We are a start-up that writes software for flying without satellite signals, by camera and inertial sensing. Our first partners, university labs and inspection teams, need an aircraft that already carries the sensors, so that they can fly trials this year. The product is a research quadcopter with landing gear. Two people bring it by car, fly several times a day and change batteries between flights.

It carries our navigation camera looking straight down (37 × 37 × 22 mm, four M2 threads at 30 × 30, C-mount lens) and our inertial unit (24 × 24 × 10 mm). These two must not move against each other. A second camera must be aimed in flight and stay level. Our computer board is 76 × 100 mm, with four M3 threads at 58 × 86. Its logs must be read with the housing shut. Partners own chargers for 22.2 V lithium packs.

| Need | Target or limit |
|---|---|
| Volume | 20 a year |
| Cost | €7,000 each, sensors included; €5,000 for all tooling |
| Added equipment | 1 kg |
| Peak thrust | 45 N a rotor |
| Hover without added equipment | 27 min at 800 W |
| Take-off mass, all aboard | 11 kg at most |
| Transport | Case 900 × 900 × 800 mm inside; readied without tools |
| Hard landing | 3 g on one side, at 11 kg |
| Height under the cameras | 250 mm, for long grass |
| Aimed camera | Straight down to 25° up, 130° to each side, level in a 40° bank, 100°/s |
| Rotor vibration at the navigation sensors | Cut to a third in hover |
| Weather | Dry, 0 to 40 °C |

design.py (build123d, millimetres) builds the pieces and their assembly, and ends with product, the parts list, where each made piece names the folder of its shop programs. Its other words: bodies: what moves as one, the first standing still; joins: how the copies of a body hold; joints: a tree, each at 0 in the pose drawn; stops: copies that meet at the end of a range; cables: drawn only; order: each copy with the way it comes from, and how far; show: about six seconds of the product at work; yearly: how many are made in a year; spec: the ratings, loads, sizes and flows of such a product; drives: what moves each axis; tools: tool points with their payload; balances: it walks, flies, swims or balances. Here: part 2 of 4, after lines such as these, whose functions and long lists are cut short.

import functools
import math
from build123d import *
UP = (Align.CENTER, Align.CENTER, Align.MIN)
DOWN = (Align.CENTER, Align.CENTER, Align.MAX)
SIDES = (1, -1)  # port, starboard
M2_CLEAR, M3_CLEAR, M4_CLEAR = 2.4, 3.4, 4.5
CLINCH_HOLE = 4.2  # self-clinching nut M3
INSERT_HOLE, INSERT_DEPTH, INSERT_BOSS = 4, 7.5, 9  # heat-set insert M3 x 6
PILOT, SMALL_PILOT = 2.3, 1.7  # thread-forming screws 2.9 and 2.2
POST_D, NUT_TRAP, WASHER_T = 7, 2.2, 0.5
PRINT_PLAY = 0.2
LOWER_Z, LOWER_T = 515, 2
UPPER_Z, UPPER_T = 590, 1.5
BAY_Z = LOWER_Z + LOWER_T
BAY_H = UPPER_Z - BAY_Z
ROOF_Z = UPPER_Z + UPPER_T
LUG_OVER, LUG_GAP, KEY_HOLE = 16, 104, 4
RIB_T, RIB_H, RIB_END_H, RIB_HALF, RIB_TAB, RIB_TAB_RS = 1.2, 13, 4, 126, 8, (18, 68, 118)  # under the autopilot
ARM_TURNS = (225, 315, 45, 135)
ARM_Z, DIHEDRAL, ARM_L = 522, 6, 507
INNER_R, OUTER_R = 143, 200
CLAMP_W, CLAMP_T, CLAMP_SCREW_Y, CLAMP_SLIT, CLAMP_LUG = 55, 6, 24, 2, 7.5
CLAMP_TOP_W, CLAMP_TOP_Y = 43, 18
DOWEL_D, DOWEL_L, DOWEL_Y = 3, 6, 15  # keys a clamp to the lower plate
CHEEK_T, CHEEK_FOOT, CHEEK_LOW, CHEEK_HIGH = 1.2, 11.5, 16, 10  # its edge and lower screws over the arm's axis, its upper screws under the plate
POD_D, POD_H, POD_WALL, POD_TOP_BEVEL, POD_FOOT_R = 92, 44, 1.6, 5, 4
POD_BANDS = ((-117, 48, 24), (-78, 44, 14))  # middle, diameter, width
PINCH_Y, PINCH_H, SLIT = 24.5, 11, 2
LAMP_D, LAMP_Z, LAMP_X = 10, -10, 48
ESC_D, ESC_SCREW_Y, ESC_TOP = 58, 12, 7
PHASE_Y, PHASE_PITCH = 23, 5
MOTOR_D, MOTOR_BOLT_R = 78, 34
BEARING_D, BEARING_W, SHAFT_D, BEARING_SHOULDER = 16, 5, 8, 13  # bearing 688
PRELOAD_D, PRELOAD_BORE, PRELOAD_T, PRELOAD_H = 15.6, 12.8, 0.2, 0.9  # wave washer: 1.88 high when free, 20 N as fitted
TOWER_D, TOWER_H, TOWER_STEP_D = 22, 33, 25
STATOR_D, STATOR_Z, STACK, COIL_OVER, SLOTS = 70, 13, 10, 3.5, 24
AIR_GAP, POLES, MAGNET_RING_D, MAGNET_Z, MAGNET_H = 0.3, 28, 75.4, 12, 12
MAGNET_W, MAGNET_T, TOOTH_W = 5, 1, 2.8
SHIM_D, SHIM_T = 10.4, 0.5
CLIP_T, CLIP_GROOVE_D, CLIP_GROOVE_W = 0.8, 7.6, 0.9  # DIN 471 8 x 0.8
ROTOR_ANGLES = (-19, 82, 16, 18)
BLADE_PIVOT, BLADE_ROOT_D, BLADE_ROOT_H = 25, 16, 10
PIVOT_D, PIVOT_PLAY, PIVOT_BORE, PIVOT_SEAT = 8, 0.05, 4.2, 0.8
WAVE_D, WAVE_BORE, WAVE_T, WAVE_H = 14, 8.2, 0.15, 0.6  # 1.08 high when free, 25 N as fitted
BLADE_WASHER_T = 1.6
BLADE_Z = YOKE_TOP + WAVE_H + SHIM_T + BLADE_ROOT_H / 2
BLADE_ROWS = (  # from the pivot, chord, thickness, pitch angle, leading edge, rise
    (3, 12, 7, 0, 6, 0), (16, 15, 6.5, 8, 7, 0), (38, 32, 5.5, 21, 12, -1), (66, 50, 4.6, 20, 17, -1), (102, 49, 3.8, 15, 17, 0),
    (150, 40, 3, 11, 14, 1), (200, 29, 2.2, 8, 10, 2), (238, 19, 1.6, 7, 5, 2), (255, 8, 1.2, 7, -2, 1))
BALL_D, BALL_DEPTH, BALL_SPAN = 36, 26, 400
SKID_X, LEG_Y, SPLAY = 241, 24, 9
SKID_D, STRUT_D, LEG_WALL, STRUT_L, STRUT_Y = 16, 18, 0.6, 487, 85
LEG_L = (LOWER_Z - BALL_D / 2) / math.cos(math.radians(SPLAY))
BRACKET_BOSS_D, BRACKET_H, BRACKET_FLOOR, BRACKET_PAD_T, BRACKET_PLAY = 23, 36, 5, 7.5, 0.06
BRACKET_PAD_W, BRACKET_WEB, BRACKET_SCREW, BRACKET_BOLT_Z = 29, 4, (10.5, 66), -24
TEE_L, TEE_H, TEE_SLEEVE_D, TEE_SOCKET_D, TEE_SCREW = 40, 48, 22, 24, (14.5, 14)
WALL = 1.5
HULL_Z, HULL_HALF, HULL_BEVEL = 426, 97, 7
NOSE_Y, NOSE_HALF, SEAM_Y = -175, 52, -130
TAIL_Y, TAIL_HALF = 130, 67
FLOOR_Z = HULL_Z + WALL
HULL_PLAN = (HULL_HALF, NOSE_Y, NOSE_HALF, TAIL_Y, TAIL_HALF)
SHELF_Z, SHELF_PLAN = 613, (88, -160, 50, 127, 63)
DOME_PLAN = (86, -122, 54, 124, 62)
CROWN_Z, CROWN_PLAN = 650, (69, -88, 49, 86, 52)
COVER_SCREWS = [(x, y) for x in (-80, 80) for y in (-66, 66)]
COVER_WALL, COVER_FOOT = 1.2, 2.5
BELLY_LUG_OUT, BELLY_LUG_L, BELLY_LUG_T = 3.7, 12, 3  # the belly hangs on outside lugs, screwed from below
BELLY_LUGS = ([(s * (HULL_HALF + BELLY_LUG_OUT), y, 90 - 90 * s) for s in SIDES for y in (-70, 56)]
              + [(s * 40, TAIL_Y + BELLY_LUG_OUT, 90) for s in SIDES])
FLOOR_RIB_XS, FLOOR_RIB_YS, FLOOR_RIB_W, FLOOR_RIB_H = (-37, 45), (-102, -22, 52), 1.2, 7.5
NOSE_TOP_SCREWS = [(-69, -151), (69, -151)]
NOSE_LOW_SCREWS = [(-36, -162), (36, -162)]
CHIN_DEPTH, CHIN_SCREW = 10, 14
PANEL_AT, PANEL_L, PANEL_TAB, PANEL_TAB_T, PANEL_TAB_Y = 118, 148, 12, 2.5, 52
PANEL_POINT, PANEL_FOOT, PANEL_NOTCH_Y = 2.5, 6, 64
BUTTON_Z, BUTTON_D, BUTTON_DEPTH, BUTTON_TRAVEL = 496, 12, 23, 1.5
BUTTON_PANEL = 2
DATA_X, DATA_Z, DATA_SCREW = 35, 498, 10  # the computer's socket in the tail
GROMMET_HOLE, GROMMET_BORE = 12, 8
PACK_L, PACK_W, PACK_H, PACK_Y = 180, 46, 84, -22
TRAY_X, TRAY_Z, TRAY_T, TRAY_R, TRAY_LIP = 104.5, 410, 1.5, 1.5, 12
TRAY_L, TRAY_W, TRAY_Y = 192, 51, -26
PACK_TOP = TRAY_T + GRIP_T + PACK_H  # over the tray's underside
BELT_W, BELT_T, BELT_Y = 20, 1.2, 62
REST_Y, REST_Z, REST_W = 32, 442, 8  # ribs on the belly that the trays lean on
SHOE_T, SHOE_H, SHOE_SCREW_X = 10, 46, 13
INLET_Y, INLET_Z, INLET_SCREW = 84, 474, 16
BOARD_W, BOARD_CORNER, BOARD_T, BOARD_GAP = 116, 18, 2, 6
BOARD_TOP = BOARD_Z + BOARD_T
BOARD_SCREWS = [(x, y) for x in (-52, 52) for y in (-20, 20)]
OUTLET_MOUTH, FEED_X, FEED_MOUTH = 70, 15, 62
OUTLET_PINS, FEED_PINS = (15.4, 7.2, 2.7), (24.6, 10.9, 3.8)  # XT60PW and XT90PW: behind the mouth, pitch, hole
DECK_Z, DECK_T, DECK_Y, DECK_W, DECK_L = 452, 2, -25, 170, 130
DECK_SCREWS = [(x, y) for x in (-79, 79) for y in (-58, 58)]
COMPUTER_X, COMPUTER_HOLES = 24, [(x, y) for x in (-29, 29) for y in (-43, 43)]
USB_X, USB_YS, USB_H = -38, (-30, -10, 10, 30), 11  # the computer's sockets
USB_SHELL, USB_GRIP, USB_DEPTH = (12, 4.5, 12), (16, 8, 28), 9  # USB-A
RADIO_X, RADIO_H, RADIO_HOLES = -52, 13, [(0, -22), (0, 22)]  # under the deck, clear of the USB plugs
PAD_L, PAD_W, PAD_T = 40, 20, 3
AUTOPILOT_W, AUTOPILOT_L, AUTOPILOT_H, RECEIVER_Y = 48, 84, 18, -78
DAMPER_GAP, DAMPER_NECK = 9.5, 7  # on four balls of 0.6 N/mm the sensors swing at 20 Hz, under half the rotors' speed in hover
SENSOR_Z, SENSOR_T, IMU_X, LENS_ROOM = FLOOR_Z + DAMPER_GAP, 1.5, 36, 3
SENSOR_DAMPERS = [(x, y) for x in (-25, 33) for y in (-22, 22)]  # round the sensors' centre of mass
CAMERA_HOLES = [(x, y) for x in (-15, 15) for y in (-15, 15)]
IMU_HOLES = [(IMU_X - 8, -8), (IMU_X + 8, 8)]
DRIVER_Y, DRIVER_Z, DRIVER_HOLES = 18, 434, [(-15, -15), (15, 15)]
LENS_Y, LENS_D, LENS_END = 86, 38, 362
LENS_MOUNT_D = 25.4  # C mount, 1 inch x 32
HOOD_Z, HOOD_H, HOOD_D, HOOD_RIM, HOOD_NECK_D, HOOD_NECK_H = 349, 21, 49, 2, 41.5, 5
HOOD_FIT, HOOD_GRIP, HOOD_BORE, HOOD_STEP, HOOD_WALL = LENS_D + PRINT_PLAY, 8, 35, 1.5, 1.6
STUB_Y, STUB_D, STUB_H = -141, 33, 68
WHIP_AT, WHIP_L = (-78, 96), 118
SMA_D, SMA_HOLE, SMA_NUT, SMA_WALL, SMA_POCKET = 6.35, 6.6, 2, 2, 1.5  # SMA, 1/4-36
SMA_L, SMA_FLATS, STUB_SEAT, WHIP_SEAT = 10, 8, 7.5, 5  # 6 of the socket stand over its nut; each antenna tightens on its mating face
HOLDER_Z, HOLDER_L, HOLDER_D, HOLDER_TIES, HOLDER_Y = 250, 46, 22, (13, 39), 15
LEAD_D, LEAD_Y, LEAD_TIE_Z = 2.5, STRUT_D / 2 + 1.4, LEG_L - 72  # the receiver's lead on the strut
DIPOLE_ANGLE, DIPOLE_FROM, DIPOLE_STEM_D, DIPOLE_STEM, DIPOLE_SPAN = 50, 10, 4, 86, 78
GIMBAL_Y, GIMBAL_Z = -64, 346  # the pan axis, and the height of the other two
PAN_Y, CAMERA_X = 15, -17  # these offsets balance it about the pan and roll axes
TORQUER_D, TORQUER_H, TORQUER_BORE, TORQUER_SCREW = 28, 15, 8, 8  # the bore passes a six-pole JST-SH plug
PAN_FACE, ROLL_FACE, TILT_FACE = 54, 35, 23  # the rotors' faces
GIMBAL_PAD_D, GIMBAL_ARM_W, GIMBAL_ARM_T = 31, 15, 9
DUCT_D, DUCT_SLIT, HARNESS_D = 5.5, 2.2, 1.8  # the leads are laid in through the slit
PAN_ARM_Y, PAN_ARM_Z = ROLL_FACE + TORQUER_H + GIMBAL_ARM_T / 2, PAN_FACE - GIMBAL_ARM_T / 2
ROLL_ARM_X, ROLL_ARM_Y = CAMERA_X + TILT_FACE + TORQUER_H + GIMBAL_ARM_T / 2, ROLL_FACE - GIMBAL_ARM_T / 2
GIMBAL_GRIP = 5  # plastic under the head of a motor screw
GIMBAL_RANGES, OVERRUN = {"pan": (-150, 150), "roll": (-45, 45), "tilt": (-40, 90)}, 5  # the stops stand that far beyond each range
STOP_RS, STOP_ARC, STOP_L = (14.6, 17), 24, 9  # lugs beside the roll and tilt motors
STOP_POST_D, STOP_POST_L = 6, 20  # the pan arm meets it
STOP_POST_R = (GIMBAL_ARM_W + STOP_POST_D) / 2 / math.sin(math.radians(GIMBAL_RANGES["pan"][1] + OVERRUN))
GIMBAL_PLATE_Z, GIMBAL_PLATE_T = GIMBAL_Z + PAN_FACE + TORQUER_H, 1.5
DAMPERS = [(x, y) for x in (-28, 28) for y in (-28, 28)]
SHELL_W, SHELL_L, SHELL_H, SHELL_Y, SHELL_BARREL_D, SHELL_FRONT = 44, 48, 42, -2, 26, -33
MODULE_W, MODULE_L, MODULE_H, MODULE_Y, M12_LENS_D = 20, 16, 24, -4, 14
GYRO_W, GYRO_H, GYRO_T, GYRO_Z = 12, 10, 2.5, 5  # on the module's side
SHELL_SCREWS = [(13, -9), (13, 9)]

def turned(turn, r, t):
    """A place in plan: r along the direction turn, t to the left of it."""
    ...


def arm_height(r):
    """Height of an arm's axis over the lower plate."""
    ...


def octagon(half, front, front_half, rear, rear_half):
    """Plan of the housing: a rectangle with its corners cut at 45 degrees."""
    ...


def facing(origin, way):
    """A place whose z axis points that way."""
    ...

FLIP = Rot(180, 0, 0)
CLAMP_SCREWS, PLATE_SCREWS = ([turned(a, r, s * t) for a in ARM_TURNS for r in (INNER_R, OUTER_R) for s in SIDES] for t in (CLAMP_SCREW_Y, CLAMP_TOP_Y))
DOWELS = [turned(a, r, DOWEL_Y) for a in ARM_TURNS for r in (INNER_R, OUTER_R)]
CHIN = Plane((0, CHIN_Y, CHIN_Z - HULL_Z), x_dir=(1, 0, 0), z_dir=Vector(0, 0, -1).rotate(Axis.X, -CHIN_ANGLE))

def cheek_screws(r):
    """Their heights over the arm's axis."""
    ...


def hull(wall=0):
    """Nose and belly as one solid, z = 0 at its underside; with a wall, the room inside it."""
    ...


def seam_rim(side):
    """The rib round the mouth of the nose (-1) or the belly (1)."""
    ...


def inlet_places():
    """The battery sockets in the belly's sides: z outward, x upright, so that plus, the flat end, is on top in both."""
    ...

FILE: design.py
def floor_ribs():
    """They keep the floor flat over the gimbal and under the navigation camera."""
    with BuildPart() as ribs:
        with BuildSketch(Plane.XY.offset(WALL / 2)):
            with Locations(*[(0, y) for y in FLOOR_RIB_YS]):
                Rectangle(2 * HULL_HALF, FLOOR_RIB_W)
            with Locations(*[(x, FLOOR_RIB_YS[-1]) for x in FLOOR_RIB_XS]):
                Rectangle(FLOOR_RIB_W, TAIL_Y, align=(Align.CENTER, Align.MIN))
        extrude(amount=FLOOR_RIB_H - WALL / 2)
        add(hull(WALL / 2), mode=Mode.INTERSECT)
    return ribs.part


def belly_lug():
    """The origin is on its screw, at the belly's top edge; x points outward."""
    wall, tip = -BELLY_LUG_OUT - 0.5, 3.5
    with BuildPart() as lug:
        with BuildSketch(Plane.XZ):
            Polygon((wall, 0), (wall, -12), (tip, -BELLY_LUG_T), (tip, 0), align=None)
        extrude(amount=BELLY_LUG_L / 2, both=True)
        with Locations((0, 0, -BELLY_LUG_T)):
            Box(2 * tip + 2, BELLY_LUG_L - 2 * WALL, 12, align=DOWN, mode=Mode.SUBTRACT)
        Hole(M3_CLEAR / 2)
    return lug.part


def antenna_pocket():
    """Keeps an SMA socket from turning; z = 0 is the pocket's floor, and z points out through the wall."""
    with BuildPart() as pocket:
        with BuildSketch():
            RegularPolygon((SMA_FLATS + PRINT_PLAY) / 2, 6, major_radius=False)
        extrude(amount=-SMA_POCKET)
        Cylinder(SMA_HOLE / 2, SMA_WALL, align=UP)
    return pocket.part


def make_belly():
    top = LOWER_Z - HULL_Z
    posts = [(x, DECK_Y + y, DECK_Z, PILOT) for x, y in DECK_SCREWS] + [(x, DRIVER_Y + y, DRIVER_Z, SMALL_PILOT) for x, y in DRIVER_HOLES]
    with BuildPart() as belly:
        add(hull())
        add(hull(WALL), mode=Mode.SUBTRACT)
        split(bisect_by=Plane.XZ.offset(-SEAM_Y), keep=Keep.BOTTOM)
        add(seam_rim(1))
        split(bisect_by=Plane.XY.offset(top), keep=Keep.BOTTOM)
        with Locations(*[Pos(x, y, top) * Rot(0, 0, turn) for x, y, turn in BELLY_LUGS]):
            add(belly_lug())
        for x, y in DECK_SCREWS:
            with BuildSketch(Plane.XZ.offset(-DECK_Y - y)):  # rib from the post to the wall
                s = math.copysign(1, x)
                Polygon((x, 1), (s * (HULL_HALF - HULL_BEVEL - 1), 1), (s * (HULL_HALF - 1), HULL_BEVEL + 1), (s * (HULL_HALF - 1), DECK_Z - HULL_Z - 2), (x, DECK_Z - HULL_Z - 2), align=None)
            extrude(amount=0.6, both=True)
        for s in SIDES:
            for y in (TRAY_Y - REST_Y, TRAY_Y + REST_Y):
                with BuildSketch(Plane.XZ.offset(-y)):
                    with Locations(Pos(s * (HULL_HALF - 0.5), REST_Z - HULL_Z) * Rot(0, 0, -90 * s)):
                        Trapezoid(17, TRAY_X - HULL_HALF + 0.45, 55, align=(Align.CENTER, Align.MIN))
                extrude(amount=REST_W / 2, both=True)
        add(floor_ribs())
        with Locations(WHIP_AT):
            Cylinder(9, SMA_WALL + SMA_POCKET, align=UP)
        for x, y, z, pilot in posts:
            with Locations((x, y, z - HULL_Z)):
                Cylinder(1.4 * pilot, z - HULL_Z - 0.5, align=DOWN)
                Hole(pilot / 2, min(9, z - FLOOR_Z + 0.3))
        with BuildSketch():
            with Locations((0, GIMBAL_Y)):
                Circle(GROMMET_HOLE / 2)
                with Locations(*DAMPERS):
                    Circle(DAMPER_NECK / 2)
            with Locations((0, LENS_Y)):
                Circle(LENS_D / 2 + LENS_ROOM)
                with Locations(*SENSOR_DAMPERS):
                    Circle(DAMPER_NECK / 2)
            with Locations(*[(x, y) for x, y in CLAMP_SCREWS if abs(x) < HULL_HALF and y < 0]):  # a long key reaches the front arms' clamps
                Circle(KEY_HOLE / 2)
            with Locations((-58, -25), (58, -25)):  # air inlets
                with GridLocations(0, 9, 1, 9):
                    SlotOverall(26, 4)
        extrude(amount=WALL, mode=Mode.SUBTRACT)
        with Locations(Pos(*WHIP_AT, SMA_WALL) * FLIP):
            add(antenna_pocket(), mode=Mode.SUBTRACT)
        with BuildSketch(Plane.XZ.offset(-TAIL_Y)):
            with Locations((0, 36)):  # air outlets
                with GridLocations(9, 0, 12, 1):
                    SlotOverall(40, 4, rotation=90)
            with Locations((DATA_X, DATA_Z - HULL_Z)):  # passes the grip of a USB-C plug
                SlotOverall(13.5, 7.5)
                with GridLocations(2 * DATA_SCREW, 0, 2, 1):
                    Circle(M3_CLEAR / 2)
        extrude(amount=WALL, mode=Mode.SUBTRACT)
        with Locations(facing((0, TAIL_Y, BUTTON_Z - HULL_Z), (0, 1, 0))):
            Cylinder(BUTTON_D / 2 + 3, BUTTON_PANEL, align=DOWN)
            Hole((BUTTON_D + PRINT_PLAY) / 2, BUTTON_PANEL)
        with Locations(*[place * Pos(s * INLET_SCREW, 0, -1) for place in inlet_places() for s in SIDES]):
            Cylinder(3.2, 6, align=DOWN)
            Cylinder(PILOT / 2, 16, mode=Mode.SUBTRACT)
        with Locations(*inlet_places()):
            Box(23.4, 12.4, 6, mode=Mode.SUBTRACT)
    return belly.part


def cover_body(wall):
    """The faceted roof, z = 0 on the upper plate; with a wall, the room under it."""
    shelf, crown = SHELF_Z - ROOF_Z, CROWN_Z - ROOF_Z
    with BuildPart() as body:
        for levels, inset in ((((0, HULL_PLAN), (shelf - wall, SHELF_PLAN)), 1.15 * wall), (((shelf - wall, DOME_PLAN), (crown - wall, CROWN_PLAN)), 1.1 * wall)):
            for z, plan in levels:
                with BuildSketch(Plane.XY.offset(z)):
                    Polygon(*octagon(*plan), align=None)
                    if wall:
                        offset(amount=-inset, kind=Kind.INTERSECTION)
            loft(ruled=True)
    return body.part


def make_top_cover():
    shelf = SHELF_Z - ROOF_Z
    with BuildPart() as wells:
        with Locations(*COVER_SCREWS):
            Cylinder(4.8, CROWN_Z - ROOF_Z, align=UP)
        add(cover_body(0), mode=Mode.INTERSECT)
    with BuildPart() as cover:
        add(cover_body(0))
        add(cover_body(COVER_WALL), mode=Mode.SUBTRACT)
        add(wells.part)
        with Locations(*[(x, y, CROWN_Z - ROOF_Z) for x, y in COVER_SCREWS]):
            CounterBoreHole(M3_CLEAR / 2, 3.5, CROWN_Z - ROOF_Z - COVER_FOOT)
        with Locations((0, STUB_Y, shelf)):
            Cylinder(STUB_D / 2, SMA_WALL + SMA_POCKET, align=DOWN)
        with Locations((0, STUB_Y, shelf - SMA_WALL)):
            add(antenna_pocket(), mode=Mode.SUBTRACT)
        with BuildSketch(Plane.YZ):  # gills in both flanks
            with Locations((0, shelf + 17)):
                with GridLocations(16, 0, 6, 1):
                    SlotOverall(22, 4, rotation=60)
        extrude(amount=HULL_HALF, both=True, mode=Mode.SUBTRACT)
    return cover.part


def make_side_panel():
    """Bonded upright on its feet; the points of its tabs lead the upper plate on."""
    tab_top = BAY_H + UPPER_T
    with BuildPart() as panel:
        with BuildSketch(Plane.YZ):
            Rectangle(PANEL_L, BAY_H - PRINT_PLAY, align=(Align.CENTER, Align.MIN))
            with Locations((0, BAY_H / 2)):
                with GridLocations(11, 0, 8, 1):
                    SlotOverall(44, 4, rotation=90, mode=Mode.SUBTRACT)
            with Locations((PANEL_NOTCH_Y, 0)):
                RectangleRounded(8, 12, 3, mode=Mode.SUBTRACT)  # for a lead
        extrude(amount=WALL)
        for y in (-PANEL_TAB_Y, PANEL_TAB_Y):
            with Locations((PANEL_TAB_T / 2, y, PRINT_PLAY - LOWER_T)):
                Box(PANEL_TAB_T, PANEL_TAB, LOWER_T + tab_top - PRINT_PLAY, align=UP)
            with BuildSketch(Plane((PANEL_TAB_T / 2, y, tab_top))):
                Rectangle(PANEL_TAB_T, PANEL_TAB)
            with BuildSketch(Plane((PANEL_TAB_T / 2, y, tab_top + PANEL_POINT))):
                Rectangle(1, PANEL_TAB - 4)
            loft()
            with BuildSketch(Plane.XZ.offset(-y)):  # foot and rib
                Polygon((0, 0), (0, BAY_H), (-2, BAY_H), (-2, 12), (-PANEL_FOOT, 1.5), (-PANEL_FOOT, 0), align=None)
            extrude(amount=WALL / 2, both=True)
            with Locations((0, y, 0)):
                Box(PANEL_FOOT, PANEL_TAB, 1.2, align=(Align.MAX, Align.CENTER, Align.MIN))
    return panel.part


# ---------------------------------------------------------------- Decks and boards

def deck_windows():
    with BuildSketch() as windows:
        with Locations((COMPUTER_X, 0)):
            RectangleRounded(46, 112, 8)
        with Locations((-22, 0)):
            RectangleRounded(20, 112, 8)
        with Locations((71, 0)):
            RectangleRounded(16, 96, 6)
        with Locations((RADIO_X - 4, 0)):
            RectangleRounded(36, 30, 6)
        with Locations((RADIO_X - 2, -45)):  # for the leads of radio and gimbal camera
            RectangleRounded(32, 24, 6)
    return windows.sketch


def make_deck():
    """Carries computer and radio."""
    with BuildPart() as deck:
        with BuildSketch():
            RectangleRounded(DECK_W, DECK_L, 6)
        extrude(amount=DECK_T)
        extrude(deck_windows(), DECK_T, dir=(0, 0, 1), mode=Mode.SUBTRACT)
        with Locations(*DECK_SCREWS, *[(COMPUTER_X + x, y) for x, y in COMPUTER_HOLES], *[(RADIO_X + x, y) for x, y in RADIO_HOLES]):
            Hole(M3_CLEAR / 2)
    return deck.part


def make_sensor_plate():
    """Floats on four dampers, and keeps the navigation camera and the inertial unit rigid with each other."""
    (left, front), (right, rear) = SENSOR_DAMPERS[0], SENSOR_DAMPERS[-1]
    with BuildPart() as plate:
        with BuildSketch():
            with Locations(((left + right) / 2, 0)):
                RectangleRounded(right - left + 13, rear - front + 13, 6.5)
            with Locations((IMU_X, 0)):
                RectangleRounded(26, 26, 3)
        extrude(amount=SENSOR_T)
        Hole(15)
        with Locations(*SENSOR_DAMPERS):
            Hole(DAMPER_NECK / 2)
        with Locations(*CAMERA_HOLES, *IMU_HOLES):
            Hole(M2_CLEAR / 2)
    return plate.part


def make_power_board():
    """Bare board."""
    half, flat = BOARD_W / 2, BOARD_W / 2 - BOARD_CORNER
    with BuildPart() as board:
        with BuildSketch():
            Polygon(*octagon(half, -half, flat, half, flat), align=None)
        extrude(amount=BOARD_T)
        with Locations(*BOARD_SCREWS):
            Hole(3.2 / 2)
        for (back, pitch, d), mouths in ((OUTLET_PINS, [(turn, OUTLET_MOUTH, 0) for turn in ARM_TURNS]), (FEED_PINS, [(90, FEED_MOUTH, s * FEED_X) for s in SIDES])):
            with Locations(*[turned(turn, r - back, t + s * pitch / 2) for turn, r, t in mouths for s in SIDES]):
                Hole(d / 2)
    return board.part


def make_foam_pad():
    """Adhesive on both faces."""
    with BuildPart() as pad:
        with BuildSketch():
            RectangleRounded(PAD_L, PAD_W, 3)
        extrude(amount=PAD_T)
    return pad.part


def make_lens_hood():
    rim, neck, grip, shoulder = HOOD_D / 2, HOOD_NECK_D / 2, HOOD_FIT / 2, HOOD_H - HOOD_GRIP
    with BuildPart() as hood:
        with BuildSketch(Plane.XZ):
            Polygon((rim - HOOD_WALL, 0), (rim, 0), (rim, HOOD_RIM), (neck, HOOD_H - HOOD_NECK_H), (neck, HOOD_H), (grip + 0.4, HOOD_H), (grip, HOOD_H - 0.8),
                    (grip, shoulder), (HOOD_BORE / 2, shoulder), (HOOD_BORE / 2, shoulder - HOOD_STEP), align=None)
        revolve()
    return hood.part


# ---------------------------------------------------------------- Gimbal

def make_gimbal_plate():
    """Hangs under the belly on four dampers."""
    with BuildPart() as plate:
        with BuildSketch() as star:
            Circle(TORQUER_D / 2 + 3)
            for turn in (45, -45):
                SlotCenterToCenter(2 * math.hypot(*DAMPERS[0]), 15, rotation=turn)
            fillet(star.vertices().filter_by(lambda v: math.hypot(v.X, v.Y) < TORQUER_D / 2 + 4 and min(abs(v.X), abs(v.Y)) > 1), 3)
            with Locations((0, -STOP_POST_R)):
                RectangleRounded(2 * -DAMPERS[0][0], 13, 2)  # bridge for the stop post
            with Locations((0, -STOP_POST_R / 2)):
                Rectangle(TORQUER_D, STOP_POST_R)
        extrude(amount=GIMBAL_PLATE_T)
        Hole(TORQUER_BORE / 2 + 1)
        with Locations((0, -STOP_POST_R)):
            Hole(M3_CLEAR / 2)
        with Locations(*DAMPERS):
            Hole(DAMPER_NECK / 2)
        with GridLocations(2 * TORQUER_SCREW, 0, 2, 1):
            Hole(M2_CLEAR / 2)
    return plate.part


PAN_MOTOR = Plane((0, PAN_Y, PAN_FACE + TORQUER_H), x_dir=(1, 0, 0), z_dir=(0, 0, -1)).location
ROLL_MOTOR = Plane((0, ROLL_FACE + TORQUER_H, 0), x_dir=(1, 0, 0), z_dir=(0, -1, 0)).location
TILT_MOTOR = Plane((CAMERA_X + TILT_FACE + TORQUER_H, 0, 0), x_dir=(0, 0, 1), z_dir=(-1, 0, 0)).location
CASE_SIDE, ROTOR_SIDE = FLIP, Pos(0, 0, TORQUER_H)
PAN_DUCT = [(0, PAN_Y, PAN_ARM_Z), (0, PAN_ARM_Y, PAN_ARM_Z), (0, PAN_ARM_Y, 0)]
ROLL_DUCT = [(0, ROLL_ARM_Y, 0), (ROLL_ARM_X, ROLL_ARM_Y, 0), (ROLL_ARM_X, 0, 0)]
DUCT_BEND, ELBOW_R = 5.5, 18
ROLL_LUG, TILT_LUG = 270, 240  # where the moving lugs stand on their rotors' pads


def stop_lug(turn, root):
    """Stands on a pad at that angle, root deep, and reaches along the motor."""
    inside, outside = STOP_RS
    with BuildPart() as lug:
        with BuildSketch(Plane.XZ.rotated((0, 0, turn - STOP_ARC / 2))):
            Polygon((inside, -STOP_L), (outside, -STOP_L), (outside, root - 1), (outside - 2, root), (inside - 2, root), (inside - 2, 0), (inside, 0), align=None)
        revolve(revolution_arc=STOP_ARC)
    return lug.part


def fixed_lugs(joint, moving):
    """The angles, on the pad of a motor's case, of the two lugs that the moving one meets."""
    low, high = GIMBAL_RANGES[joint]
    return [low - OVERRUN - STOP_ARC - moving, high + OVERRUN + STOP_ARC - moving]


def motor_pad(lugs):
    """The pad of a gimbal motor, which sits at z = 0 inside its lip; z points away from the motor."""
    with BuildPart() as pad:
        with Locations((0, 0, -1)):
            Cylinder(GIMBAL_PAD_D / 2, GIMBAL_ARM_T + 1, align=UP)
        fillet(pad.edges().group_by(Axis.Z)[-1], 2)
        for turn in lugs:
            add(stop_lug(turn, GIMBAL_GRIP))
    return pad.part


def motor_seat(turn):
    """What a pad loses: the motor's recess, the way for the harness's plugs and two counterbored screw holes."""
    with BuildPart() as seat:
        Cylinder(TORQUER_BORE / 2, GIMBAL_ARM_T, align=UP)
        Cylinder(TORQUER_D / 2 + PRINT_PLAY, 3, align=DOWN)
        with PolarLocations(TORQUER_SCREW, 2, turn):
            Cylinder(M2_CLEAR / 2, GIMBAL_GRIP, align=UP)
            with Locations((0, 0, GIMBAL_GRIP)):
                Cylinder(2.2, 12, align=UP)
    return seat.part


def gimbal_arm(corners, across, pads):
    """An elbow between two motor pads, with a channel for the harness that is slit along its back. pads: place, angle of the screws, angles of the lugs."""
    start = Plane(corners[0], x_dir=across, z_dir=Vector(corners[1]) - Vector(corners[0]))
    with BuildLine() as path:
        FilletPolyline(*corners, radius=ELBOW_R)
    with BuildPart() as arm:
        with BuildSketch(start):
            RectangleRounded(GIMBAL_ARM_W, GIMBAL_ARM_T - 0.4, 2.5)
        sweep(path=path.wire())
        for place, _, lugs in pads:
            add(place * motor_pad(lugs))
        with BuildSketch(start):
            Circle(DUCT_D / 2)
            Rectangle(DUCT_SLIT, GIMBAL_ARM_T, align=(Align.CENTER, Align.MAX))
        sweep(path=path.wire(), mode=Mode.SUBTRACT)
        for place, turn, _ in pads:
            add(place * motor_seat(turn), mode=Mode.SUBTRACT)
    return arm.part


def make_pan_arm():
    return gimbal_arm(PAN_DUCT, (1, 0, 0), [(PAN_MOTOR * ROTOR_SIDE, 0, []), (ROLL_MOTOR * CASE_SIDE, 0, fixed_lugs("roll", ROLL_LUG))])


def make_roll_arm():
    return gimbal_arm(ROLL_DUCT, (0, 0, 1), [(ROLL_MOTOR * ROTOR_SIDE, 90, [ROLL_LUG]), (TILT_MOTOR * CASE_SIDE, 0, fixed_lugs("tilt", TILT_LUG))])


def camera_shell(side):
    """Half of the camera's housing, with a nest for the module; split at x = 0."""
    half = SHELL_W / 2
    with BuildPart() as shell:
        with BuildSketch(Plane.YZ):
            with Locations((SHELL_Y, 0)):
                RectangleRounded(SHELL_L, SHELL_H, 14)
        extrude(amount=half, both=True)
        fillet(shell.edges().group_by(Axis.X)[0] + shell.edges().group_by(Axis.X)[-1], 5)
        with Locations(facing((0, SHELL_FRONT, 0), (0, 1, 0))):
            Cone(SHELL_BARREL_D / 2 - 1, SHELL_BARREL_D / 2 + 1, 14, align=UP)
        with BuildPart(mode=Mode.SUBTRACT) as room:
            with BuildSketch(Plane.YZ):
                with Locations((SHELL_Y, 0)):
                    RectangleRounded(SHELL_L - 2 * WALL, SHELL_H - 2 * WALL, 14 - WALL)
            extrude(amount=half - WALL, both=True)
            fillet(room.edges().group_by(Axis.X)[0] + room.edges().group_by(Axis.X)[-1], 5 - WALL)
        with BuildSketch(Plane.YZ):  # nest and screw bosses
            with Locations((MODULE_Y, 0)):
                Rectangle(MODULE_L + 2.6, MODULE_H + 2.6)
                Rectangle(MODULE_L - 2, MODULE_H - 2, mode=Mode.SUBTRACT)
            with Locations(*SHELL_SCREWS):
                Circle(POST_D / 2)
        extrude(amount=half - 1, both=True)
        with Locations((0, MODULE_Y, 0)):
            Box(MODULE_W + PRINT_PLAY, MODULE_L + PRINT_PLAY, MODULE_H + PRINT_PLAY, mode=Mode.SUBTRACT)
        with Locations(facing((0, SHELL_FRONT, 0), (0, -1, 0))):
            CounterSinkHole(M12_LENS_D / 2 + PRINT_PLAY, SHELL_BARREL_D / 2 - 2.5, MODULE_Y - SHELL_FRONT, 90)
        split(bisect_by=Plane.YZ, keep=Keep.TOP if side > 0 else Keep.BOTTOM)
    return shell.part


def make_drive_shell():
    face = Pos(-CAMERA_X, 0, 0) * TILT_MOTOR * ROTOR_SIDE
    with BuildPart() as shell:
        add(camera_shell(1))
        with Locations(face * Pos(0, 0, -1)):
            Cylinder(GIMBAL_PAD_D / 2, 3, align=UP)
        with Locations(face):
            add(stop_lug(TILT_LUG, 2))
            Cylinder(TORQUER_D / 2 + PRINT_PLAY, 2, align=DOWN, mode=Mode.SUBTRACT)
            Cylinder(TORQUER_BORE / 2, 4, align=UP, mode=Mode.SUBTRACT)
            with GridLocations(2 * TORQUER_SCREW, 0, 2, 1):
                Cylinder(M2_CLEAR / 2, 4, align=UP, mode=Mode.SUBTRACT)
        with Locations(*[facing((0, y, z), (-1, 0, 0)) for y, z in SHELL_SCREWS]):
            Hole(SMALL_PILOT / 2, 9)
    return shell.part


def make_lid_shell():
    with BuildPart() as shell:
        add(camera_shell(-1))
        with Locations(*[facing((-SHELL_W / 2, y, z), (-1, 0, 0)) for y, z in SHELL_SCREWS]):
            CounterBoreHole(M2_CLEAR / 2, 2.3, SHELL_W / 2 - 3)
    return shell.part


# ---------------------------------------------------------------- Standard parts

# Every screw in a metal thread without a lock nut gets medium thread locker. Clamp and motor screws 0.6 N m, cheek and plate screws 1, leg screws and
# blade bolts 2.5, heads on plastic 0.15 (250 N, in plain nuts and threads only); lock nuts 0.4 over their own drag.
SCREWS = {  # standard, thread, length
    "Inner clamp screw": ("ISO7380", 3, 30), "Outer clamp screw": ("ISO7380", 3, 35), "Foot screw": ("ISO7380", 3, 8), "Lock screw": ("ISO7380", 3, 10),
    "Plate screw": ("ISO7380", 3, 6), "Cheek screw": ("ISO7380", 3, 6), "Housing screw": ("ISO7380", 3, 8), "Cover screw": ("ISO4762", 3, 6),
    "Tray screw": ("ISO7380", 3, 6), "Board screw": ("ISO7380", 3, 16), "Leg screw": ("ISO4762", 4, 16),
    "Strut bolt": ("ISO4762", 3, 30), "Pinch screw": ("ISO4762", 3, 16), "Motor screw": ("ISO4762", 3, 50),
    "Controller screw": ("ISO7380", 3, 5), "Yoke screw": ("ISO4762", 3, 12), "Blade bolt": ("ISO4762", 4, 20),
    "Unit screw": ("ISO7380", 3, 6), "Sensor screw": ("ISO4762", 2, 5), "Gimbal screw": ("ISO4762", 2, 8), "Shell screw": ("ISO4762", 2, 6),
    "Post screw": ("TAPPING", 2.9, 9.5), "Small screw": ("TAPPING", 2.2, 6.5), "Case screw": ("TAPPING", 2.2, 9.5)}
HEADS = {  # diameter, height, edge, key
    ("ISO4762", 2): (3.8, 2, 0.2, 1.5), ("ISO4762", 3): (5.5, 3, 0.3, 2.5), ("ISO4762", 4): (7, 4, 0.4, 3),
    ("ISO7380", 3): (5.7, 1.65, 1.3, 2), ("TAPPING", 2.2): (4.2, 1.8, 0.8, 1.5), ("TAPPING", 2.9): (5.5, 2.4, 1, 2)}

@functools.cache
def screw_shape(standard, d, length):
    head_d, head_h, edge, key = HEADS[standard, d]
    point, tip = (0.8 * d, 0.2 * d) if standard == "TAPPING" else (0.12 * d, 0.76 * d)
    with BuildPart() as screw:
        Cylinder(head_d / 2, head_h, align=UP)
        fillet(screw.edges().group_by(Axis.Z)[-1], edge)
        Cylinder(d / 2, length - point, align=DOWN)
        with Locations((0, 0, -length)):
            Cone(tip / 2, d / 2, point, align=UP)
        with BuildSketch(Plane.XY.offset(head_h)):
            RegularPolygon(key / 2, 6, major_radius=False)
        extrude(amount=-0.55 * head_h, mode=Mode.SUBTRACT)
    return screw.part


def make_screw(name):
    return screw_shape(*SCREWS[name])


def ring(bore, outside, height, z=0):
    with BuildPart() as part:
        with BuildSketch(Plane.XY.offset(z)):
            Circle(outside / 2)
            Circle(bore / 2, mode=Mode.SUBTRACT)
        extrude(amount=height)
    return part.part


def make_nut():
    with BuildPart() as nut:
        with BuildSketch():
            RegularPolygon(5.5 / 2, 6, major_radius=False)
        extrude(amount=2.4)
        Hole(3 / 2)
    return nut.part


def make_lock_nut():
    with BuildPart() as nut:
        add(make_nut())
        Cylinder(2.5, 4, align=UP)
        Hole(3 / 2)
    return nut.part


def make_washer():
    return ring(3.2, 7, WASHER_T)


def make_dowel():
    with BuildPart() as dowel:
        Cylinder(DOWEL_D / 2, DOWEL_L, align=UP)
        chamfer(dowel.edges().filter_by(GeomType.CIRCLE), 0.3)
    return dowel.part


def make_stop_post():
    return ring(3, STOP_POST_D, STOP_POST_L)


def make_clinch_nut():
    with BuildPart() as nut:
        Cylinder(6.3 / 2, 1.5, align=UP)
        Cylinder(CLINCH_HOLE / 2, 0.9, align=DOWN)
        Hole(3 / 2)
    return nut.part


def make_insert():
    return ring(3, INSERT_HOLE, 6, -6)


def make_board_spacer():
    return ring(3.2, 6, BOARD_GAP)


def make_blade_washer():
    return ring(8.4, BLADE_ROOT_D, BLADE_WASHER_T)


def make_pivot_shim():
    return ring(PIVOT_D, WAVE_D, SHIM_T)


def wave_edge(radius, wave):
    turns = [math.radians(10 * k) for k in range(36)]
    return Edge.make_spline([(radius * math.cos(a), radius * math.sin(a), wave + wave * math.cos(3 * a)) for a in turns], periodic=True)


def wave_washer(bore, outside, thickness, height):
    with BuildPart() as washer:
        edges = [wave_edge(d / 2, (height - thickness) / 2) for d in (bore, outside)]
        extrude(Face.make_surface_from_curves(*edges), amount=thickness, dir=(0, 0, 1))
    return washer.part


def make_wave_washer():
    return wave_washer(WAVE_BORE, WAVE_D, WAVE_T, WAVE_H)


def make_preload_washer():
    """Lifts the upper bearing, the way the thrust pulls, and takes up the play between bell and circlip."""
    return wave_washer(PRELOAD_BORE, PRELOAD_D, PRELOAD_T, PRELOAD_H)


def make_shim():
    return ring(SHAFT_D + 0.05, SHIM_D, SHIM_T)


def make_inner_ring():
    return ring(SHAFT_D, 10.6, BEARING_W)


def make_outer_ring():
    return ring(10.8, BEARING_D, BEARING_W)


def make_circlip():
    inner = CLIP_GROOVE_D / 2
    with BuildPart() as clip:
        with BuildSketch():
            with Locations((0, 0.3)):
                Circle(inner + 1.2)
            with Locations((-2.1, -0.6 * inner), (2.1, -0.6 * inner)):
                Rectangle(2.4, inner + 3.2, align=(Align.CENTER, Align.MAX))
            Circle(inner + 3.2, mode=Mode.INTERSECT)
            Circle(inner, mode=Mode.SUBTRACT)
            Rectangle(1.8, 10, align=(Align.CENTER, Align.MAX), mode=Mode.SUBTRACT)
            with Locations((-2.1, -5.4), (2.1, -5.4)):
                Circle(0.6, mode=Mode.SUBTRACT)
        extrude(amount=CLIP_T)
    return clip.part


def make_grommet():
    with BuildPart() as grommet:
        with Locations((0, 0, 1), (0, 0, -WALL - 1)):
            Cylinder(GROMMET_HOLE / 2 + 1.5, 2)
        fillet(grommet.edges(), 0.6)
        Cylinder(GROMMET_HOLE / 2, WALL, align=DOWN)
        Hole(GROMMET_BORE / 2)
    return grommet.part


def make_cable_tie():
    """Drawn round the antenna holder's back and the strut's front."""
    r = HOLDER_D / 2
    flank = turned(-math.degrees(math.acos(STRUT_D / HOLDER_D)), STRUT_D / 2, 0)
    with BuildPart() as tie:
        with BuildSketch() as band:
            with BuildLine():
                ThreePointArc((r, 0), (0, r), (-r, 0))
                Line((-r, 0), (-flank[0], flank[1]))
                ThreePointArc((-flank[0], flank[1]), (0, -STRUT_D / 2), flank)
                Line(flank, (r, 0))
            bundle = make_face()
            offset(amount=1)
            add(bundle, mode=Mode.SUBTRACT)
        extrude(amount=1.25, both=True)
        with Locations((r + 0.2, 0, 0)):
            Box(3.6, 5, 4.7, align=(Align.MIN, Align.CENTER, Align.CENTER))
            Box(10, 1, 2.5, align=(Align.MIN, Align.CENTER, Align.CENTER))
    return tie.part


def make_lead_tie():
    """Drawn round a strut and the receiver's lead."""
    with BuildPart() as tie:
        for grow, mode in ((1, Mode.ADD), (0, Mode.SUBTRACT)):
            strut, lead = STRUT_D / 2 + grow, LEAD_D / 2 + 0.1 + grow
            sine = (strut - lead) / LEAD_Y
            cosine = math.sqrt(1 - sine ** 2)
            flank = [(strut * cosine, strut * sine), (lead * cosine, LEAD_Y + lead * sine)]
            with BuildSketch():
                Circle(strut)
                with Locations((0, LEAD_Y)):
                    Circle(lead)
                Polygon(*flank, *[(-x, y) for x, y in reversed(flank)], align=None)
            extrude(amount=1.25, both=True, mode=mode)
        with Locations((0, -STRUT_D / 2 - 0.2, 0)):
            Box(5, 3.6, 4.7, align=(Align.CENTER, Align.MAX, Align.CENTER))
    return tie.part


def make_status_led():
    with BuildPart() as led:
        Cylinder(2.5, 8.6, align=UP)
        fillet(led.edges().group_by(Axis.Z)[-1], 2.4)
        Cylinder(2.9, 1, align=UP)
        Box(3, 0.5, 4, align=DOWN)
    return led.part


def make_button_body():
    with BuildPart() as body:
        Cylinder(7, 1.5, align=UP)
        chamfer(body.edges().sort_by(Axis.Z)[-1], 0.8)
        Cylinder(BUTTON_D / 2, 12, align=DOWN)
        Cylinder(BUTTON_D / 2 - 1, 18, align=DOWN)
        with GridLocations(5, 0, 2, 1):
            Box(0.5, 2.2, BUTTON_DEPTH, align=DOWN)  # solder tabs
        with Locations((0, 0, -1.1 - BUTTON_TRAVEL)):
            Cylinder(4.6, 9, align=UP, mode=Mode.SUBTRACT)
    return body.part


def make_arming_button():
    with BuildPart() as button:
        with Locations((0, 0, -1)):
            Cylinder(4.5, 2.8, align=UP)
        fillet(button.edges().sort_by(Axis.Z)[-1], 0.25)
    return button.part


def make_button_nut():
    with BuildPart() as nut:
        with BuildSketch(Plane.XY.offset(-BUTTON_PANEL)):
            RegularPolygon(7, 6, major_radius=False)
            Circle(BUTTON_D / 2 + 0.04, mode=Mode.SUBTRACT)
        extrude(amount=-3)
    return nut.part


# ---------------------------------------------------------------- Bought units

def make_stator():
    """24 teeth of 0.2 mm electrical steel on a spoked hub, each wound with 8 turns, in delta."""
    r, middle = STATOR_D / 2, STATOR_Z + STACK / 2
    with BuildPart() as stator:
        with BuildSketch(Plane.XY.offset(STATOR_Z)):
            Circle(r)
            Circle(r - 1.2, mode=Mode.SUBTRACT)
            with PolarLocations(r, SLOTS, 180 / SLOTS):
                Rectangle(4, 1.6, mode=Mode.SUBTRACT)
            Circle(r - 12)
            Circle(r - 15.5, mode=Mode.SUBTRACT)
            Circle(TOWER_D / 2 + 2)
            with PolarLocations(16, 6):
                Rectangle(8, 3)
            with PolarLocations(r - 7, SLOTS):
                Rectangle(12.6, TOOTH_W)
            Circle(TOWER_D / 2 + 0.03, mode=Mode.SUBTRACT)
        extrude(amount=STACK)
        with BuildSketch(Plane.YZ.offset(r - 11.5)):
            with Locations((0, middle)):
                SlotOverall(STACK + 2 * COIL_OVER, 5.6, rotation=90)
        turn = extrude(amount=9.8, mode=Mode.PRIVATE)
        with PolarLocations(0, SLOTS):
            add(turn)
    return stator.part


def make_magnet_ring():
    """28 magnets of N42SH in a steel ring, which carries their whole return flux, as the bell is aluminium."""
    inside = STATOR_D / 2 + AIR_GAP
    with BuildPart() as rotor:
        add(ring(2 * inside, MAGNET_RING_D, MAGNET_H, MAGNET_Z))
        with Locations((0, 0, MAGNET_Z)):
            with PolarLocations(inside, POLES):
                Box(2 * MAGNET_T, 2 * math.pi * inside / POLES - MAGNET_W, MAGNET_H, align=UP, mode=Mode.SUBTRACT)
    return rotor.part


def make_left_blade():
    """For a rotor that turns anticlockwise from above; the origin is the middle of its pivot."""
    with BuildPart() as blade:
        for x, chord, thick, pitch, lead, rise in BLADE_ROWS:
            camber = 0.04 * chord * (x > 20)
            stations = ((0.75, 0.6, 0.75), (0.35, 1, 1), (0.08, 0.62, 0.3))  # share of the chord from the front, of the thickness, of the camber
            upper = [(lead - u * chord, c * camber + t * thick / 2) for u, t, c in stations]
            lower = [(lead - u * chord, c * camber - t * thick / 2) for u, t, c in reversed(stations)]
            with BuildSketch(Plane((x, 0, rise), x_dir=(0, 1, 0), z_dir=(1, 0, 0)).rotated((pitch, 0, 0))):
                with BuildLine():
                    skin = Spline((lead - chord, 0.3), *upper, (lead, 0), *lower, (lead - chord, -0.3))
                    Line(skin @ 1, skin @ 0)
                make_face()
        loft()
        Cylinder(BLADE_ROOT_D / 2, BLADE_ROOT_H)
        Hole(PIVOT_D / 2)
    return blade.part


def make_right_blade():
    with BuildPart() as blade:
        add(make_left_blade())
        mirror(about=Plane.XZ, mode=Mode.REPLACE)
    return blade.part


def make_speed_controller():
    """Round board on a heat plate."""
    with BuildPart() as esc:
        Cylinder(ESC_D / 2 - 4, 4, align=UP)
        with Locations((0, 0, 4)):
            with PolarLocations(19, 12, 15):
                Box(6, 5, 1.4, align=UP)  # transistors
        with Locations((0, 0, ESC_TOP)):
            Cylinder(ESC_D / 2, 1.6, align=DOWN)
            with Locations((-20, -3.6), (-20, 3.6)):
                Box(8, 5, 5, align=UP)  # supply terminals
            with Locations((-21, 11), (23, 0)):
                Box(6, 6, 4, align=UP)  # signal and lamp sockets
            with Locations(*[(k * PHASE_PITCH, PHASE_Y) for k in (-1, 0, 1)]):
                Cylinder(2, 3, align=UP)
            with Locations((-10, -17), (0, -19), (10, -17)):
                Cylinder(4, 14, align=UP)  # capacitors
            with Locations((3, 3)):
                Box(9, 9, 1.2, align=UP)
        with Locations(*[Pos(0, s * ESC_SCREW_Y, 0) * FLIP for s in SIDES]):
            Hole(3 / 2, 4)
    return esc.part


def make_lamp():
    with BuildPart() as lamp:
        Cylinder(LAMP_D / 2 + 1.5, 2.5, align=UP)
        fillet(lamp.edges().group_by(Axis.Z)[-1], 2)
        Cylinder(LAMP_D / 2, 8, align=DOWN)
    return lamp.part


def make_battery():
    with BuildPart() as pack:
        Box(PACK_W, PACK_L, PACK_H, align=UP)
        fillet(pack.edges().filter_by(Axis.Y), 4)
    return pack.part


def make_battery_strap():
    """Drawn tight round pack and tray, in the tray's coordinates."""
    with BuildPart() as strap:
        with BuildSketch(Plane.XZ):
            loop = Polygon((0, 0), (TRAY_W, 0), (TRAY_W, TRAY_LIP), (TRAY_T + PACK_W, PACK_TOP), (0, PACK_TOP), align=None)
            offset(amount=BELT_T)
            add(loop, mode=Mode.SUBTRACT)
        extrude(amount=BELT_W / 2, both=True)
    return strap.part


def keyed(width, height):
    """The section of an XT plug: two corners are cut at its minus pole, so that it goes in one way only."""
    with BuildSketch() as section:
        Rectangle(width, height)
        chamfer(section.vertices().group_by(Axis.X)[0], height / 4)
    return section.sketch


XT60, XT90 = (16, 8.4, 7, 12, 17.5), (21, 10.6, 10, 16, 28)  # width, height, depth of the mouth, lengths of the plug's grip and of the socket


def xt_plug(width, height, depth, grip, _):
    # Whatever its gender, the half on the wire has the spigot and the fixed half the shroud
    with BuildPart() as plug:
        extrude(keyed(width, height), grip, dir=(0, 0, 1))
        extrude(keyed(width - 2.36, height - 2.36), depth, dir=(0, 0, -1))
    return plug.part


def xt_socket(width, height, depth, _, length):
    with BuildPart() as socket:
        Box(width, height, length, align=DOWN)
        extrude(keyed(width - 2.4, height - 2.4), depth + 0.3, dir=(0, 0, -1), mode=Mode.SUBTRACT)
    return socket.part


def make_arm_plug():
    return xt_plug(*XT60)


def make_arm_socket():
    return xt_socket(*XT60)


def make_feed_plug():
    return xt_plug(*XT90)


def make_feed_socket():
    return xt_socket(*XT90)


def make_inlet():
    width, height, depth = XT90[:3]
    with BuildPart() as inlet:
        with BuildSketch():
            SlotOverall(2 * INLET_SCREW + 10, 16)
        extrude(amount=2.5)
        Box(23, 12, 18, align=DOWN)
        with GridLocations(2 * INLET_SCREW, 0, 2, 1):
            Hole(3.2 / 2)
        with BuildSketch(Plane.XY.offset(2.5)):
            add(keyed(width - 2.4, height - 2.4))
        extrude(amount=-depth - 0.3, mode=Mode.SUBTRACT)
    return inlet.part


def make_usb_plug():
    """z = 0 is the socket's mouth."""
    with BuildPart() as plug:
        with Locations((0, 0, -USB_DEPTH)):
            Box(*USB_SHELL, align=UP)
        with BuildSketch(Plane.XY.offset(USB_SHELL[2] - USB_DEPTH)):
            RectangleRounded(*USB_GRIP[:2], 2)
        extrude(amount=USB_GRIP[2])
    return plug.part


def make_data_socket():
    """USB-C on a lead; z = 0 is the inside of the wall."""
    with BuildPart() as socket:
        with BuildSketch():
            SlotOverall(2 * DATA_SCREW + 8, 10)
        extrude(amount=-7)
        Box(13, 8, 18, align=DOWN)
        with BuildSketch():
            SlotOverall(8.34, 2.56)
        extrude(amount=-6.2, mode=Mode.SUBTRACT)
        with GridLocations(2 * DATA_SCREW, 0, 2, 1):
            Hole(3 / 2, 6)
    return socket.part


def cased_unit(width, length, height, ports=()):
    """A cased board; ports are the places x, y of its sockets, half way up its sides."""
    with BuildPart() as unit:
        with BuildSketch():
            RectangleRounded(width, length, 2.5)
        extrude(amount=height)
        chamfer(unit.edges().group_by(Axis.Z)[-1], 1)
        for x, y in ports:
            with Locations((x, y, height / 2)):
                Box(*((3, 7) if abs(x) == width / 2 else (7, 3)), 4)
    return unit.part


AUTOPILOT_PORTS = [(s * AUTOPILOT_W / 2, y) for s in SIDES for y in (-32, -16, 0, 16, 32)] + [(0, -AUTOPILOT_L / 2)]


def make_autopilot():
    with BuildPart() as autopilot:
        add(cased_unit(AUTOPILOT_W, AUTOPILOT_L, AUTOPILOT_H, AUTOPILOT_PORTS))
        with Locations((0, 0, AUTOPILOT_H)):
            Box(36, 36, 12, align=UP)  # the damped inertial units
        chamfer(autopilot.edges().group_by(Axis.Z)[-1], 2)
    return autopilot.part


def make_satellite_receiver():
    return cased_unit(40, 36, 10, [(0, -18), (0, 18)])


def make_control_receiver():
    return cased_unit(14, 19, 5)


def make_radio():
    with BuildPart() as radio:
        add(cased_unit(34, 56, RADIO_H, [(0, 28), (-8, -28), (8, -28)]))
        with Locations(*[Pos(x, y, 0) * FLIP for x, y in RADIO_HOLES]):
            Hole(3 / 2, 5)
    return radio.part


def usb_places():
    return [Plane((USB_X, y, USB_H), x_dir=(0, 1, 0), z_dir=(-1, 0, 0)).location for y in USB_YS]


def make_computer():
    """Carrier board on four feet, with module, heat sink and fan."""
    with BuildPart() as computer:
        with Locations(*COMPUTER_HOLES):
            Cylinder(3, 5, align=UP)
        with Locations((0, 0, 5)):
            Box(76, 100, 1.6, align=UP)
            with Locations((4, 0)):
                Box(44, 68, 8, align=UP)
                with GridLocations(0, 4, 1, 16):
                    Box(40, 1.2, 19, align=UP)  # fins
            with Locations(*[(USB_X + 8, y) for y in USB_YS]):
                Box(16, 14, 12, align=UP)  # USB sockets
            with GridLocations(20, 90, 2, 2):
                Box(12, 6, 8, align=UP)
        with Locations(*usb_places()):
            Box(USB_SHELL[0] - 0.04, USB_SHELL[1] - 0.04, USB_DEPTH + 0.3, align=DOWN, mode=Mode.SUBTRACT)  # inside the sprung contacts
        with Locations((4, 0, 24)):
            Box(40, 40, 10, align=UP)  # fan
            Cylinder(18.5, 10, align=UP, mode=Mode.SUBTRACT)
            Cylinder(8, 9.5, align=UP)
            with PolarLocations(13, 7):
                Box(12, 1, 9, rotation=(40, 0, 0), align=UP)
        with Locations(*[Pos(x, y, 0) * FLIP for x, y in COMPUTER_HOLES]):
            Hole(3 / 2, 5)
    return computer.part


NAV_CAMERA_H, IMU_H, LENS_SEAT = 22, 10, -4


def make_navigation_camera():
    with BuildPart() as camera:
        add(cased_unit(37, 37, NAV_CAMERA_H))
        Cylinder(14.9, -LENS_SEAT, align=DOWN)
        with Locations(Pos(0, 0, LENS_SEAT) * FLIP):
            Hole(LENS_MOUNT_D / 2, 12)
        with Locations(*[Pos(x, y, 0) * FLIP for x, y in CAMERA_HOLES]):
            Hole(2 / 2, 5)
    return camera.part


def make_lens():
    length = SENSOR_Z + SENSOR_T + LENS_SEAT - LENS_END
    with BuildPart() as lens:
        with BuildSketch(Plane.XZ):
            Polygon((0, 4), (LENS_MOUNT_D / 2, 4), (LENS_MOUNT_D / 2, 0), (16, 0), (16, -2), (LENS_D / 2, -3), (LENS_D / 2, -length),
                    (15.5, -length), (13, 3 - length), (0, 1 - length), align=None)
            with Locations(*[(LENS_D / 2, z) for z in (-18, -33, -48)]):  # between the iris and focus rings
                Rectangle(1.4, 2, mode=Mode.SUBTRACT)
        revolve()
    return lens.part


def make_inertial_unit():
    with BuildPart() as imu:
        add(cased_unit(24, 24, IMU_H))
        with Locations(*[Pos(x - IMU_X, y, 0) * FLIP for x, y in IMU_HOLES]):
            Hole(2 / 2, 5)
    return imu.part


def make_chin_camera():
    """Board camera with an M12 lens; z = 0 is the front of its board."""
    with BuildPart() as camera:
        Box(34, 34, 1.6, align=DOWN)
        Box(17, 17, 8, align=UP)
        Cylinder(M12_LENS_D / 2, CHIN_DEPTH + 6, align=UP)
        Box(10, 6, 6, align=DOWN)
        with Locations((0, 0, CHIN_DEPTH + 6)):
            Cone(4, 6, 1, align=DOWN, mode=Mode.SUBTRACT)
        with Locations((-CHIN_SCREW, -CHIN_SCREW), (CHIN_SCREW, CHIN_SCREW)):
            Hole(M2_CLEAR / 2)
    return camera.part


def make_camera_module():
    with BuildPart() as module:
        Box(MODULE_W, MODULE_L, MODULE_H)
        with Locations(facing((0, 0, 0), (0, -1, 0))):
            Cylinder(M12_LENS_D / 2, MODULE_Y - SHELL_FRONT - 2, align=UP)
    return module.part


def make_gyro():
    """The gimbal driver's own sensor board; x points away from the camera module."""
    with BuildPart() as gyro:
        Box(1, GYRO_W, GYRO_H, align=(Align.MIN, Align.CENTER, Align.CENTER))
        with Locations((0, 2, -2)):
            Box(GYRO_T, 6, 4, align=(Align.MIN, Align.CENTER, Align.CENTER))  # socket
        with Locations((0, -3, 2.5)):
            Box(2, 3, 3, align=(Align.MIN, Align.CENTER, Align.CENTER))
    return gyro.part


def make_gimbal_driver():
    with BuildPart() as driver:
        Box(36, 36, 1.6, align=UP)
        Box(9, 9, 2.8, align=UP)
        with Locations((-7, -14), (2, -14), (11, -14), (-6, 14), (14, 0), (-14, 0)):  # roll, gyro, tilt, supply, autopilot, pan
            Box(8, 5, 5.5, align=UP)
        with Locations(*DRIVER_HOLES):
            Hole(M2_CLEAR / 2)
    return driver.part


def make_torquer_case():
    with BuildPart() as case:
        add(ring(TORQUER_BORE + 2.2, TORQUER_D, 7))
        with Locations(FLIP):
            with PolarLocations(TORQUER_SCREW, 4):
                Hole(2 / 2, 4)
    return case.part


def make_torquer_rotor():
    with BuildPart() as rotor:
        add(ring(TORQUER_BORE, TORQUER_D, TORQUER_H - 7.3, 7.3))
        add(ring(TORQUER_BORE, TORQUER_BORE + 2.1, 7, 0.5))
        with Locations((0, 0, TORQUER_H)):
            with PolarLocations(TORQUER_SCREW, 4):
                Hole(2 / 2, 4)
    return rotor.part


def make_damper():
    """A silicone ball with a neck at each end; z = 0 on the lower of its two plates."""
    gap = DAMPER_GAP
    with BuildPart() as damper:
        with Locations((0, 0, gap / 2)):
            Sphere(6.8)
            Box(14, 14, gap, mode=Mode.INTERSECT)
            Cylinder(DAMPER_NECK / 2, gap + 2 * WALL)
        with Locations((0, 0, gap + WALL), Pos(0, 0, -GIMBAL_PLATE_T) * FLIP):
            Cone(4.3, 3.2, 1.8, align=UP)
        Hole(2)
    return damper.part


def make_antenna_socket():
    """SMA bulkhead; z = 0 is the inside of the wall."""
    with BuildPart() as socket:
        with BuildSketch():
            RegularPolygon(SMA_FLATS / 2, 6, major_radius=False)
        extrude(amount=-2)
        Cylinder(SMA_D / 2, SMA_L, align=UP)
        Cylinder(1.8, 7, align=DOWN)
    return socket.part


def make_antenna_nut():
    with BuildPart() as nut:
        with BuildSketch():
            RegularPolygon(SMA_FLATS / 2, 6, major_radius=False)
        extrude(amount=SMA_NUT)
        Hole(SMA_D / 2)
    return nut.part


def make_stub_antenna():
    r = STUB_D / 2
    with BuildPart() as antenna:
        with BuildSketch(Plane.XZ) as section:
            Polygon((5.5, 0), (r + 1.5, 0), (r + 1.5, 4), (r, 9), (r, STUB_H), (0, STUB_H), (0, STUB_SEAT), (SMA_D / 2, STUB_SEAT), (SMA_D / 2, SMA_NUT), (5.5, SMA_NUT), align=None)
            fillet(section.vertices().group_by(Axis.Y)[-1].sort_by(Axis.X)[-1], 3)
        revolve()
    return antenna.part


def make_whip_antenna():
    with BuildPart() as antenna:
        with BuildSketch(Plane.XZ) as section:
            Polygon((SMA_D / 2, 0), (4.5, 0), (4.5, 9), (3.2, 14), (3.2, WHIP_L - 34), (6.5, WHIP_L - 29), (6.5, WHIP_L - 2), (0, WHIP_L - 2), (0, WHIP_SEAT), (SMA_D / 2, WHIP_SEAT), align=None)
            fillet(section.vertices().group_by(Axis.Y)[-1].sort_by(Axis.X)[-1], 3)
        revolve()
    return antenna.part


def make_dipole():
    with BuildPart() as dipole:
        Cylinder(DIPOLE_STEM_D / 2, DIPOLE_STEM, align=UP)
        with Locations((0, 0, DIPOLE_STEM)):
            Cylinder(0.8, DIPOLE_SPAN, rotation=(0, 90, 0))
            Box(12, 5, 5)
    return dipole.part


# ---------------------------------------------------------------- Where the copies stand

ARMS = [Rot(0, 0, turn) * Pos(0, 0, ARM_Z) * Rot(0, -DIHEDRAL, 0) for turn in ARM_TURNS]
PODS = [arm * Pos(ARM_L, 0, 0) for arm in ARMS]
MOTORS = [pod * Pos(0, 0, POD_H / 2) for pod in PODS]
ROTORS = [motor * Rot(0, 0, angle) for motor, angle in zip(MOTORS, ROTOR_ANGLES)]
PIVOTS = [rotor * Rot(0, 0, turn) * Pos(BLADE_PIVOT, 0, BLADE_Z) for rotor in ROTORS for turn in (0, 180)]
LEGS = [Pos(s * SKID_X, LEG_Y, BALL_D / 2) * Rot(0, 0, 90 - 90 * s) * Rot(0, -SPLAY, 0) for s in SIDES]
TEES = [leg * Pos(0, s * STRUT_Y, 0) for leg in LEGS for s in SIDES]
TRAYS = [Pos(s * TRAY_X, TRAY_Y, TRAY_Z) * Rot(0, 0, 90 - 90 * s) for s in SIDES]
SHOE_Y = TRAY_Y - (TRAY_L - SHOE_T) / 2
HULL = Pos(0, 0, HULL_Z)
GIMBAL = Pos(0, GIMBAL_Y - PAN_Y, GIMBAL_Z)
CAMERA = GIMBAL * Pos(CAMERA_X, 0, 0)
TORQUERS = [GIMBAL * motor for motor in (PAN_MOTOR, ROLL_MOTOR, TILT_MOTOR)]
HOLDER = TEES[0] * Pos(0, 0, HOLDER_Z)
SENSORS = Pos(0, LENS_Y, SENSOR_Z)
DECK = Pos(0, DECK_Y, DECK_Z)
COMPUTER = DECK * Pos(COMPUTER_X, 0, DECK_T)
RADIO = DECK * Pos(RADIO_X, 0, 0) * Rot(0, 180, 0)
USB_PLUGS = [COMPUTER * place for place in usb_places()]
CHIN_CAMERA = HULL * CHIN.location * Pos(0, 0, -CHIN_DEPTH)
INLETS = [HULL * place for place in inlet_places()]
SOCKETS = [Pos(0, STUB_Y, SHELF_Z - SMA_WALL), Pos(*WHIP_AT, HULL_Z + SMA_WALL) * FLIP]
OUTLETS = [Rot(0, 0, turn) * Plane((OUTLET_MOUTH, 0, BOARD_TOP + XT60[1] / 2), x_dir=(0, 1, 0), z_dir=(1, 0, 0)).location for turn in ARM_TURNS]
FEEDS = [Plane((s * FEED_X, FEED_MOUTH, BOARD_TOP + XT90[1] / 2), x_dir=(1, 0, 0), z_dir=(0, 1, 0)).location for s in SIDES]
RECEIVER = HOLDER * Plane((0, HOLDER_D / 2 + 3, sum(HOLDER_TIES) / 2), x_dir=(-1, 0, 0), z_dir=(0, 1, 0)).location
BUTTON = facing((0, TAIL_Y, BUTTON_Z), (0, 1, 0))
DATA_SOCKET = Plane((DATA_X, TAIL_Y - WALL, DATA_Z), x_dir=(1, 0, 0), z_dir=(0, 1, 0)).location
STOP_POST = Pos(0, GIMBAL_Y - STOP_POST_R, GIMBAL_PLATE_Z)
ALONG_ARM = Rot(0, 90, 0)


def each(places, *shifts):
    return [place * shift for place in places for shift in shifts]


def level(points, z, turn=Location()):
    return [Pos(x, y, z) * turn for x, y in points]


def clamps(r):
    return [Rot(0, 0, turn) * Plane((r, 0, BAY_Z + arm_height(r)), x_dir=(0, 1, 0), z_dir=(1, 0, 0)).location for turn in ARM_TURNS]


def clamp_screws(r, side):
    """From below: 1 across the slit, -1 into the foot on the solid side."""
    return level([turned(turn, r, side * CLAMP_SCREW_Y) for turn in ARM_TURNS], LOWER_Z, FLIP)


def torquer_screws(face, grip, turn=0):
    return [face * Rot(0, 0, turn) * Pos(s * TORQUER_SCREW, 0, grip) for s in SIDES]


def pinches(side):
    """Both ends of the pinch screws: 1 the heads, -1 the nuts."""
    return (each(PODS, *[facing((x, -PINCH_Y, side * PINCH_H / 2), (0, 0, side)) for x, _, _ in POD_BANDS])
            + each(TEES, *[facing((side * PINCH_H / 2, s * TEE_SCREW[0], TEE_SCREW[1]), (side, 0, 0)) for s in SIDES]))


def strut_bolts(side):
    return each(LEGS, *[facing((0, s * (STRUT_Y + side * BRACKET_BOSS_D / 2), LEG_L + BRACKET_BOLT_Z), (0, s * side, 0)) for s in SIDES])


NOSE_SCREWS = ((NOSE_LOW_SCREWS, LOWER_Z, LOWER_T), (NOSE_TOP_SCREWS, UPPER_Z, UPPER_T))
MOTOR_SCREWS = [turned(45 + 90 * k, MOTOR_BOLT_R, 0) for k in range(4)]
BEARINGS = each(MOTORS, Location(), Pos(0, 0, TOWER_H - BEARING_W))

PLACES = {
    "Lower plate": [Pos(0, 0, LOWER_Z)],
    "Upper plate": [Pos(0, 0, UPPER_Z)],
    **{name: [Pos(0, 0, UPPER_Z) * Rot(0, 0, turn) * Pos(0, RIB_T / 2, 0) * Rot(90, 0, 0)] for name, turn in zip(("First rib", "Second rib"), ARM_TURNS)},
    "Inner clamp": clamps(INNER_R), "Outer clamp": clamps(OUTER_R),
    "Dowel": level(DOWELS, LOWER_Z),
    "Root cheek": [Rot(0, 0, turn) * Pos(0, t, BAY_Z) * Rot(90, 0, 0) for turn in ARM_TURNS for t in (CLAMP_TOP_W / 2 + CHEEK_T, -CLAMP_TOP_W / 2)],
    "Cheek screw": [place * facing((s * (CLAMP_TOP_W / 2 + CHEEK_T), y, 0), (s, 0, 0)) for r in (INNER_R, OUTER_R) for place in clamps(r) for s in SIDES for y in cheek_screws(r)],
    "Inner clamp screw": clamp_screws(INNER_R, 1), "Outer clamp screw": clamp_screws(OUTER_R, 1),
    "Foot screw": clamp_screws(INNER_R, -1) + clamp_screws(OUTER_R, -1),
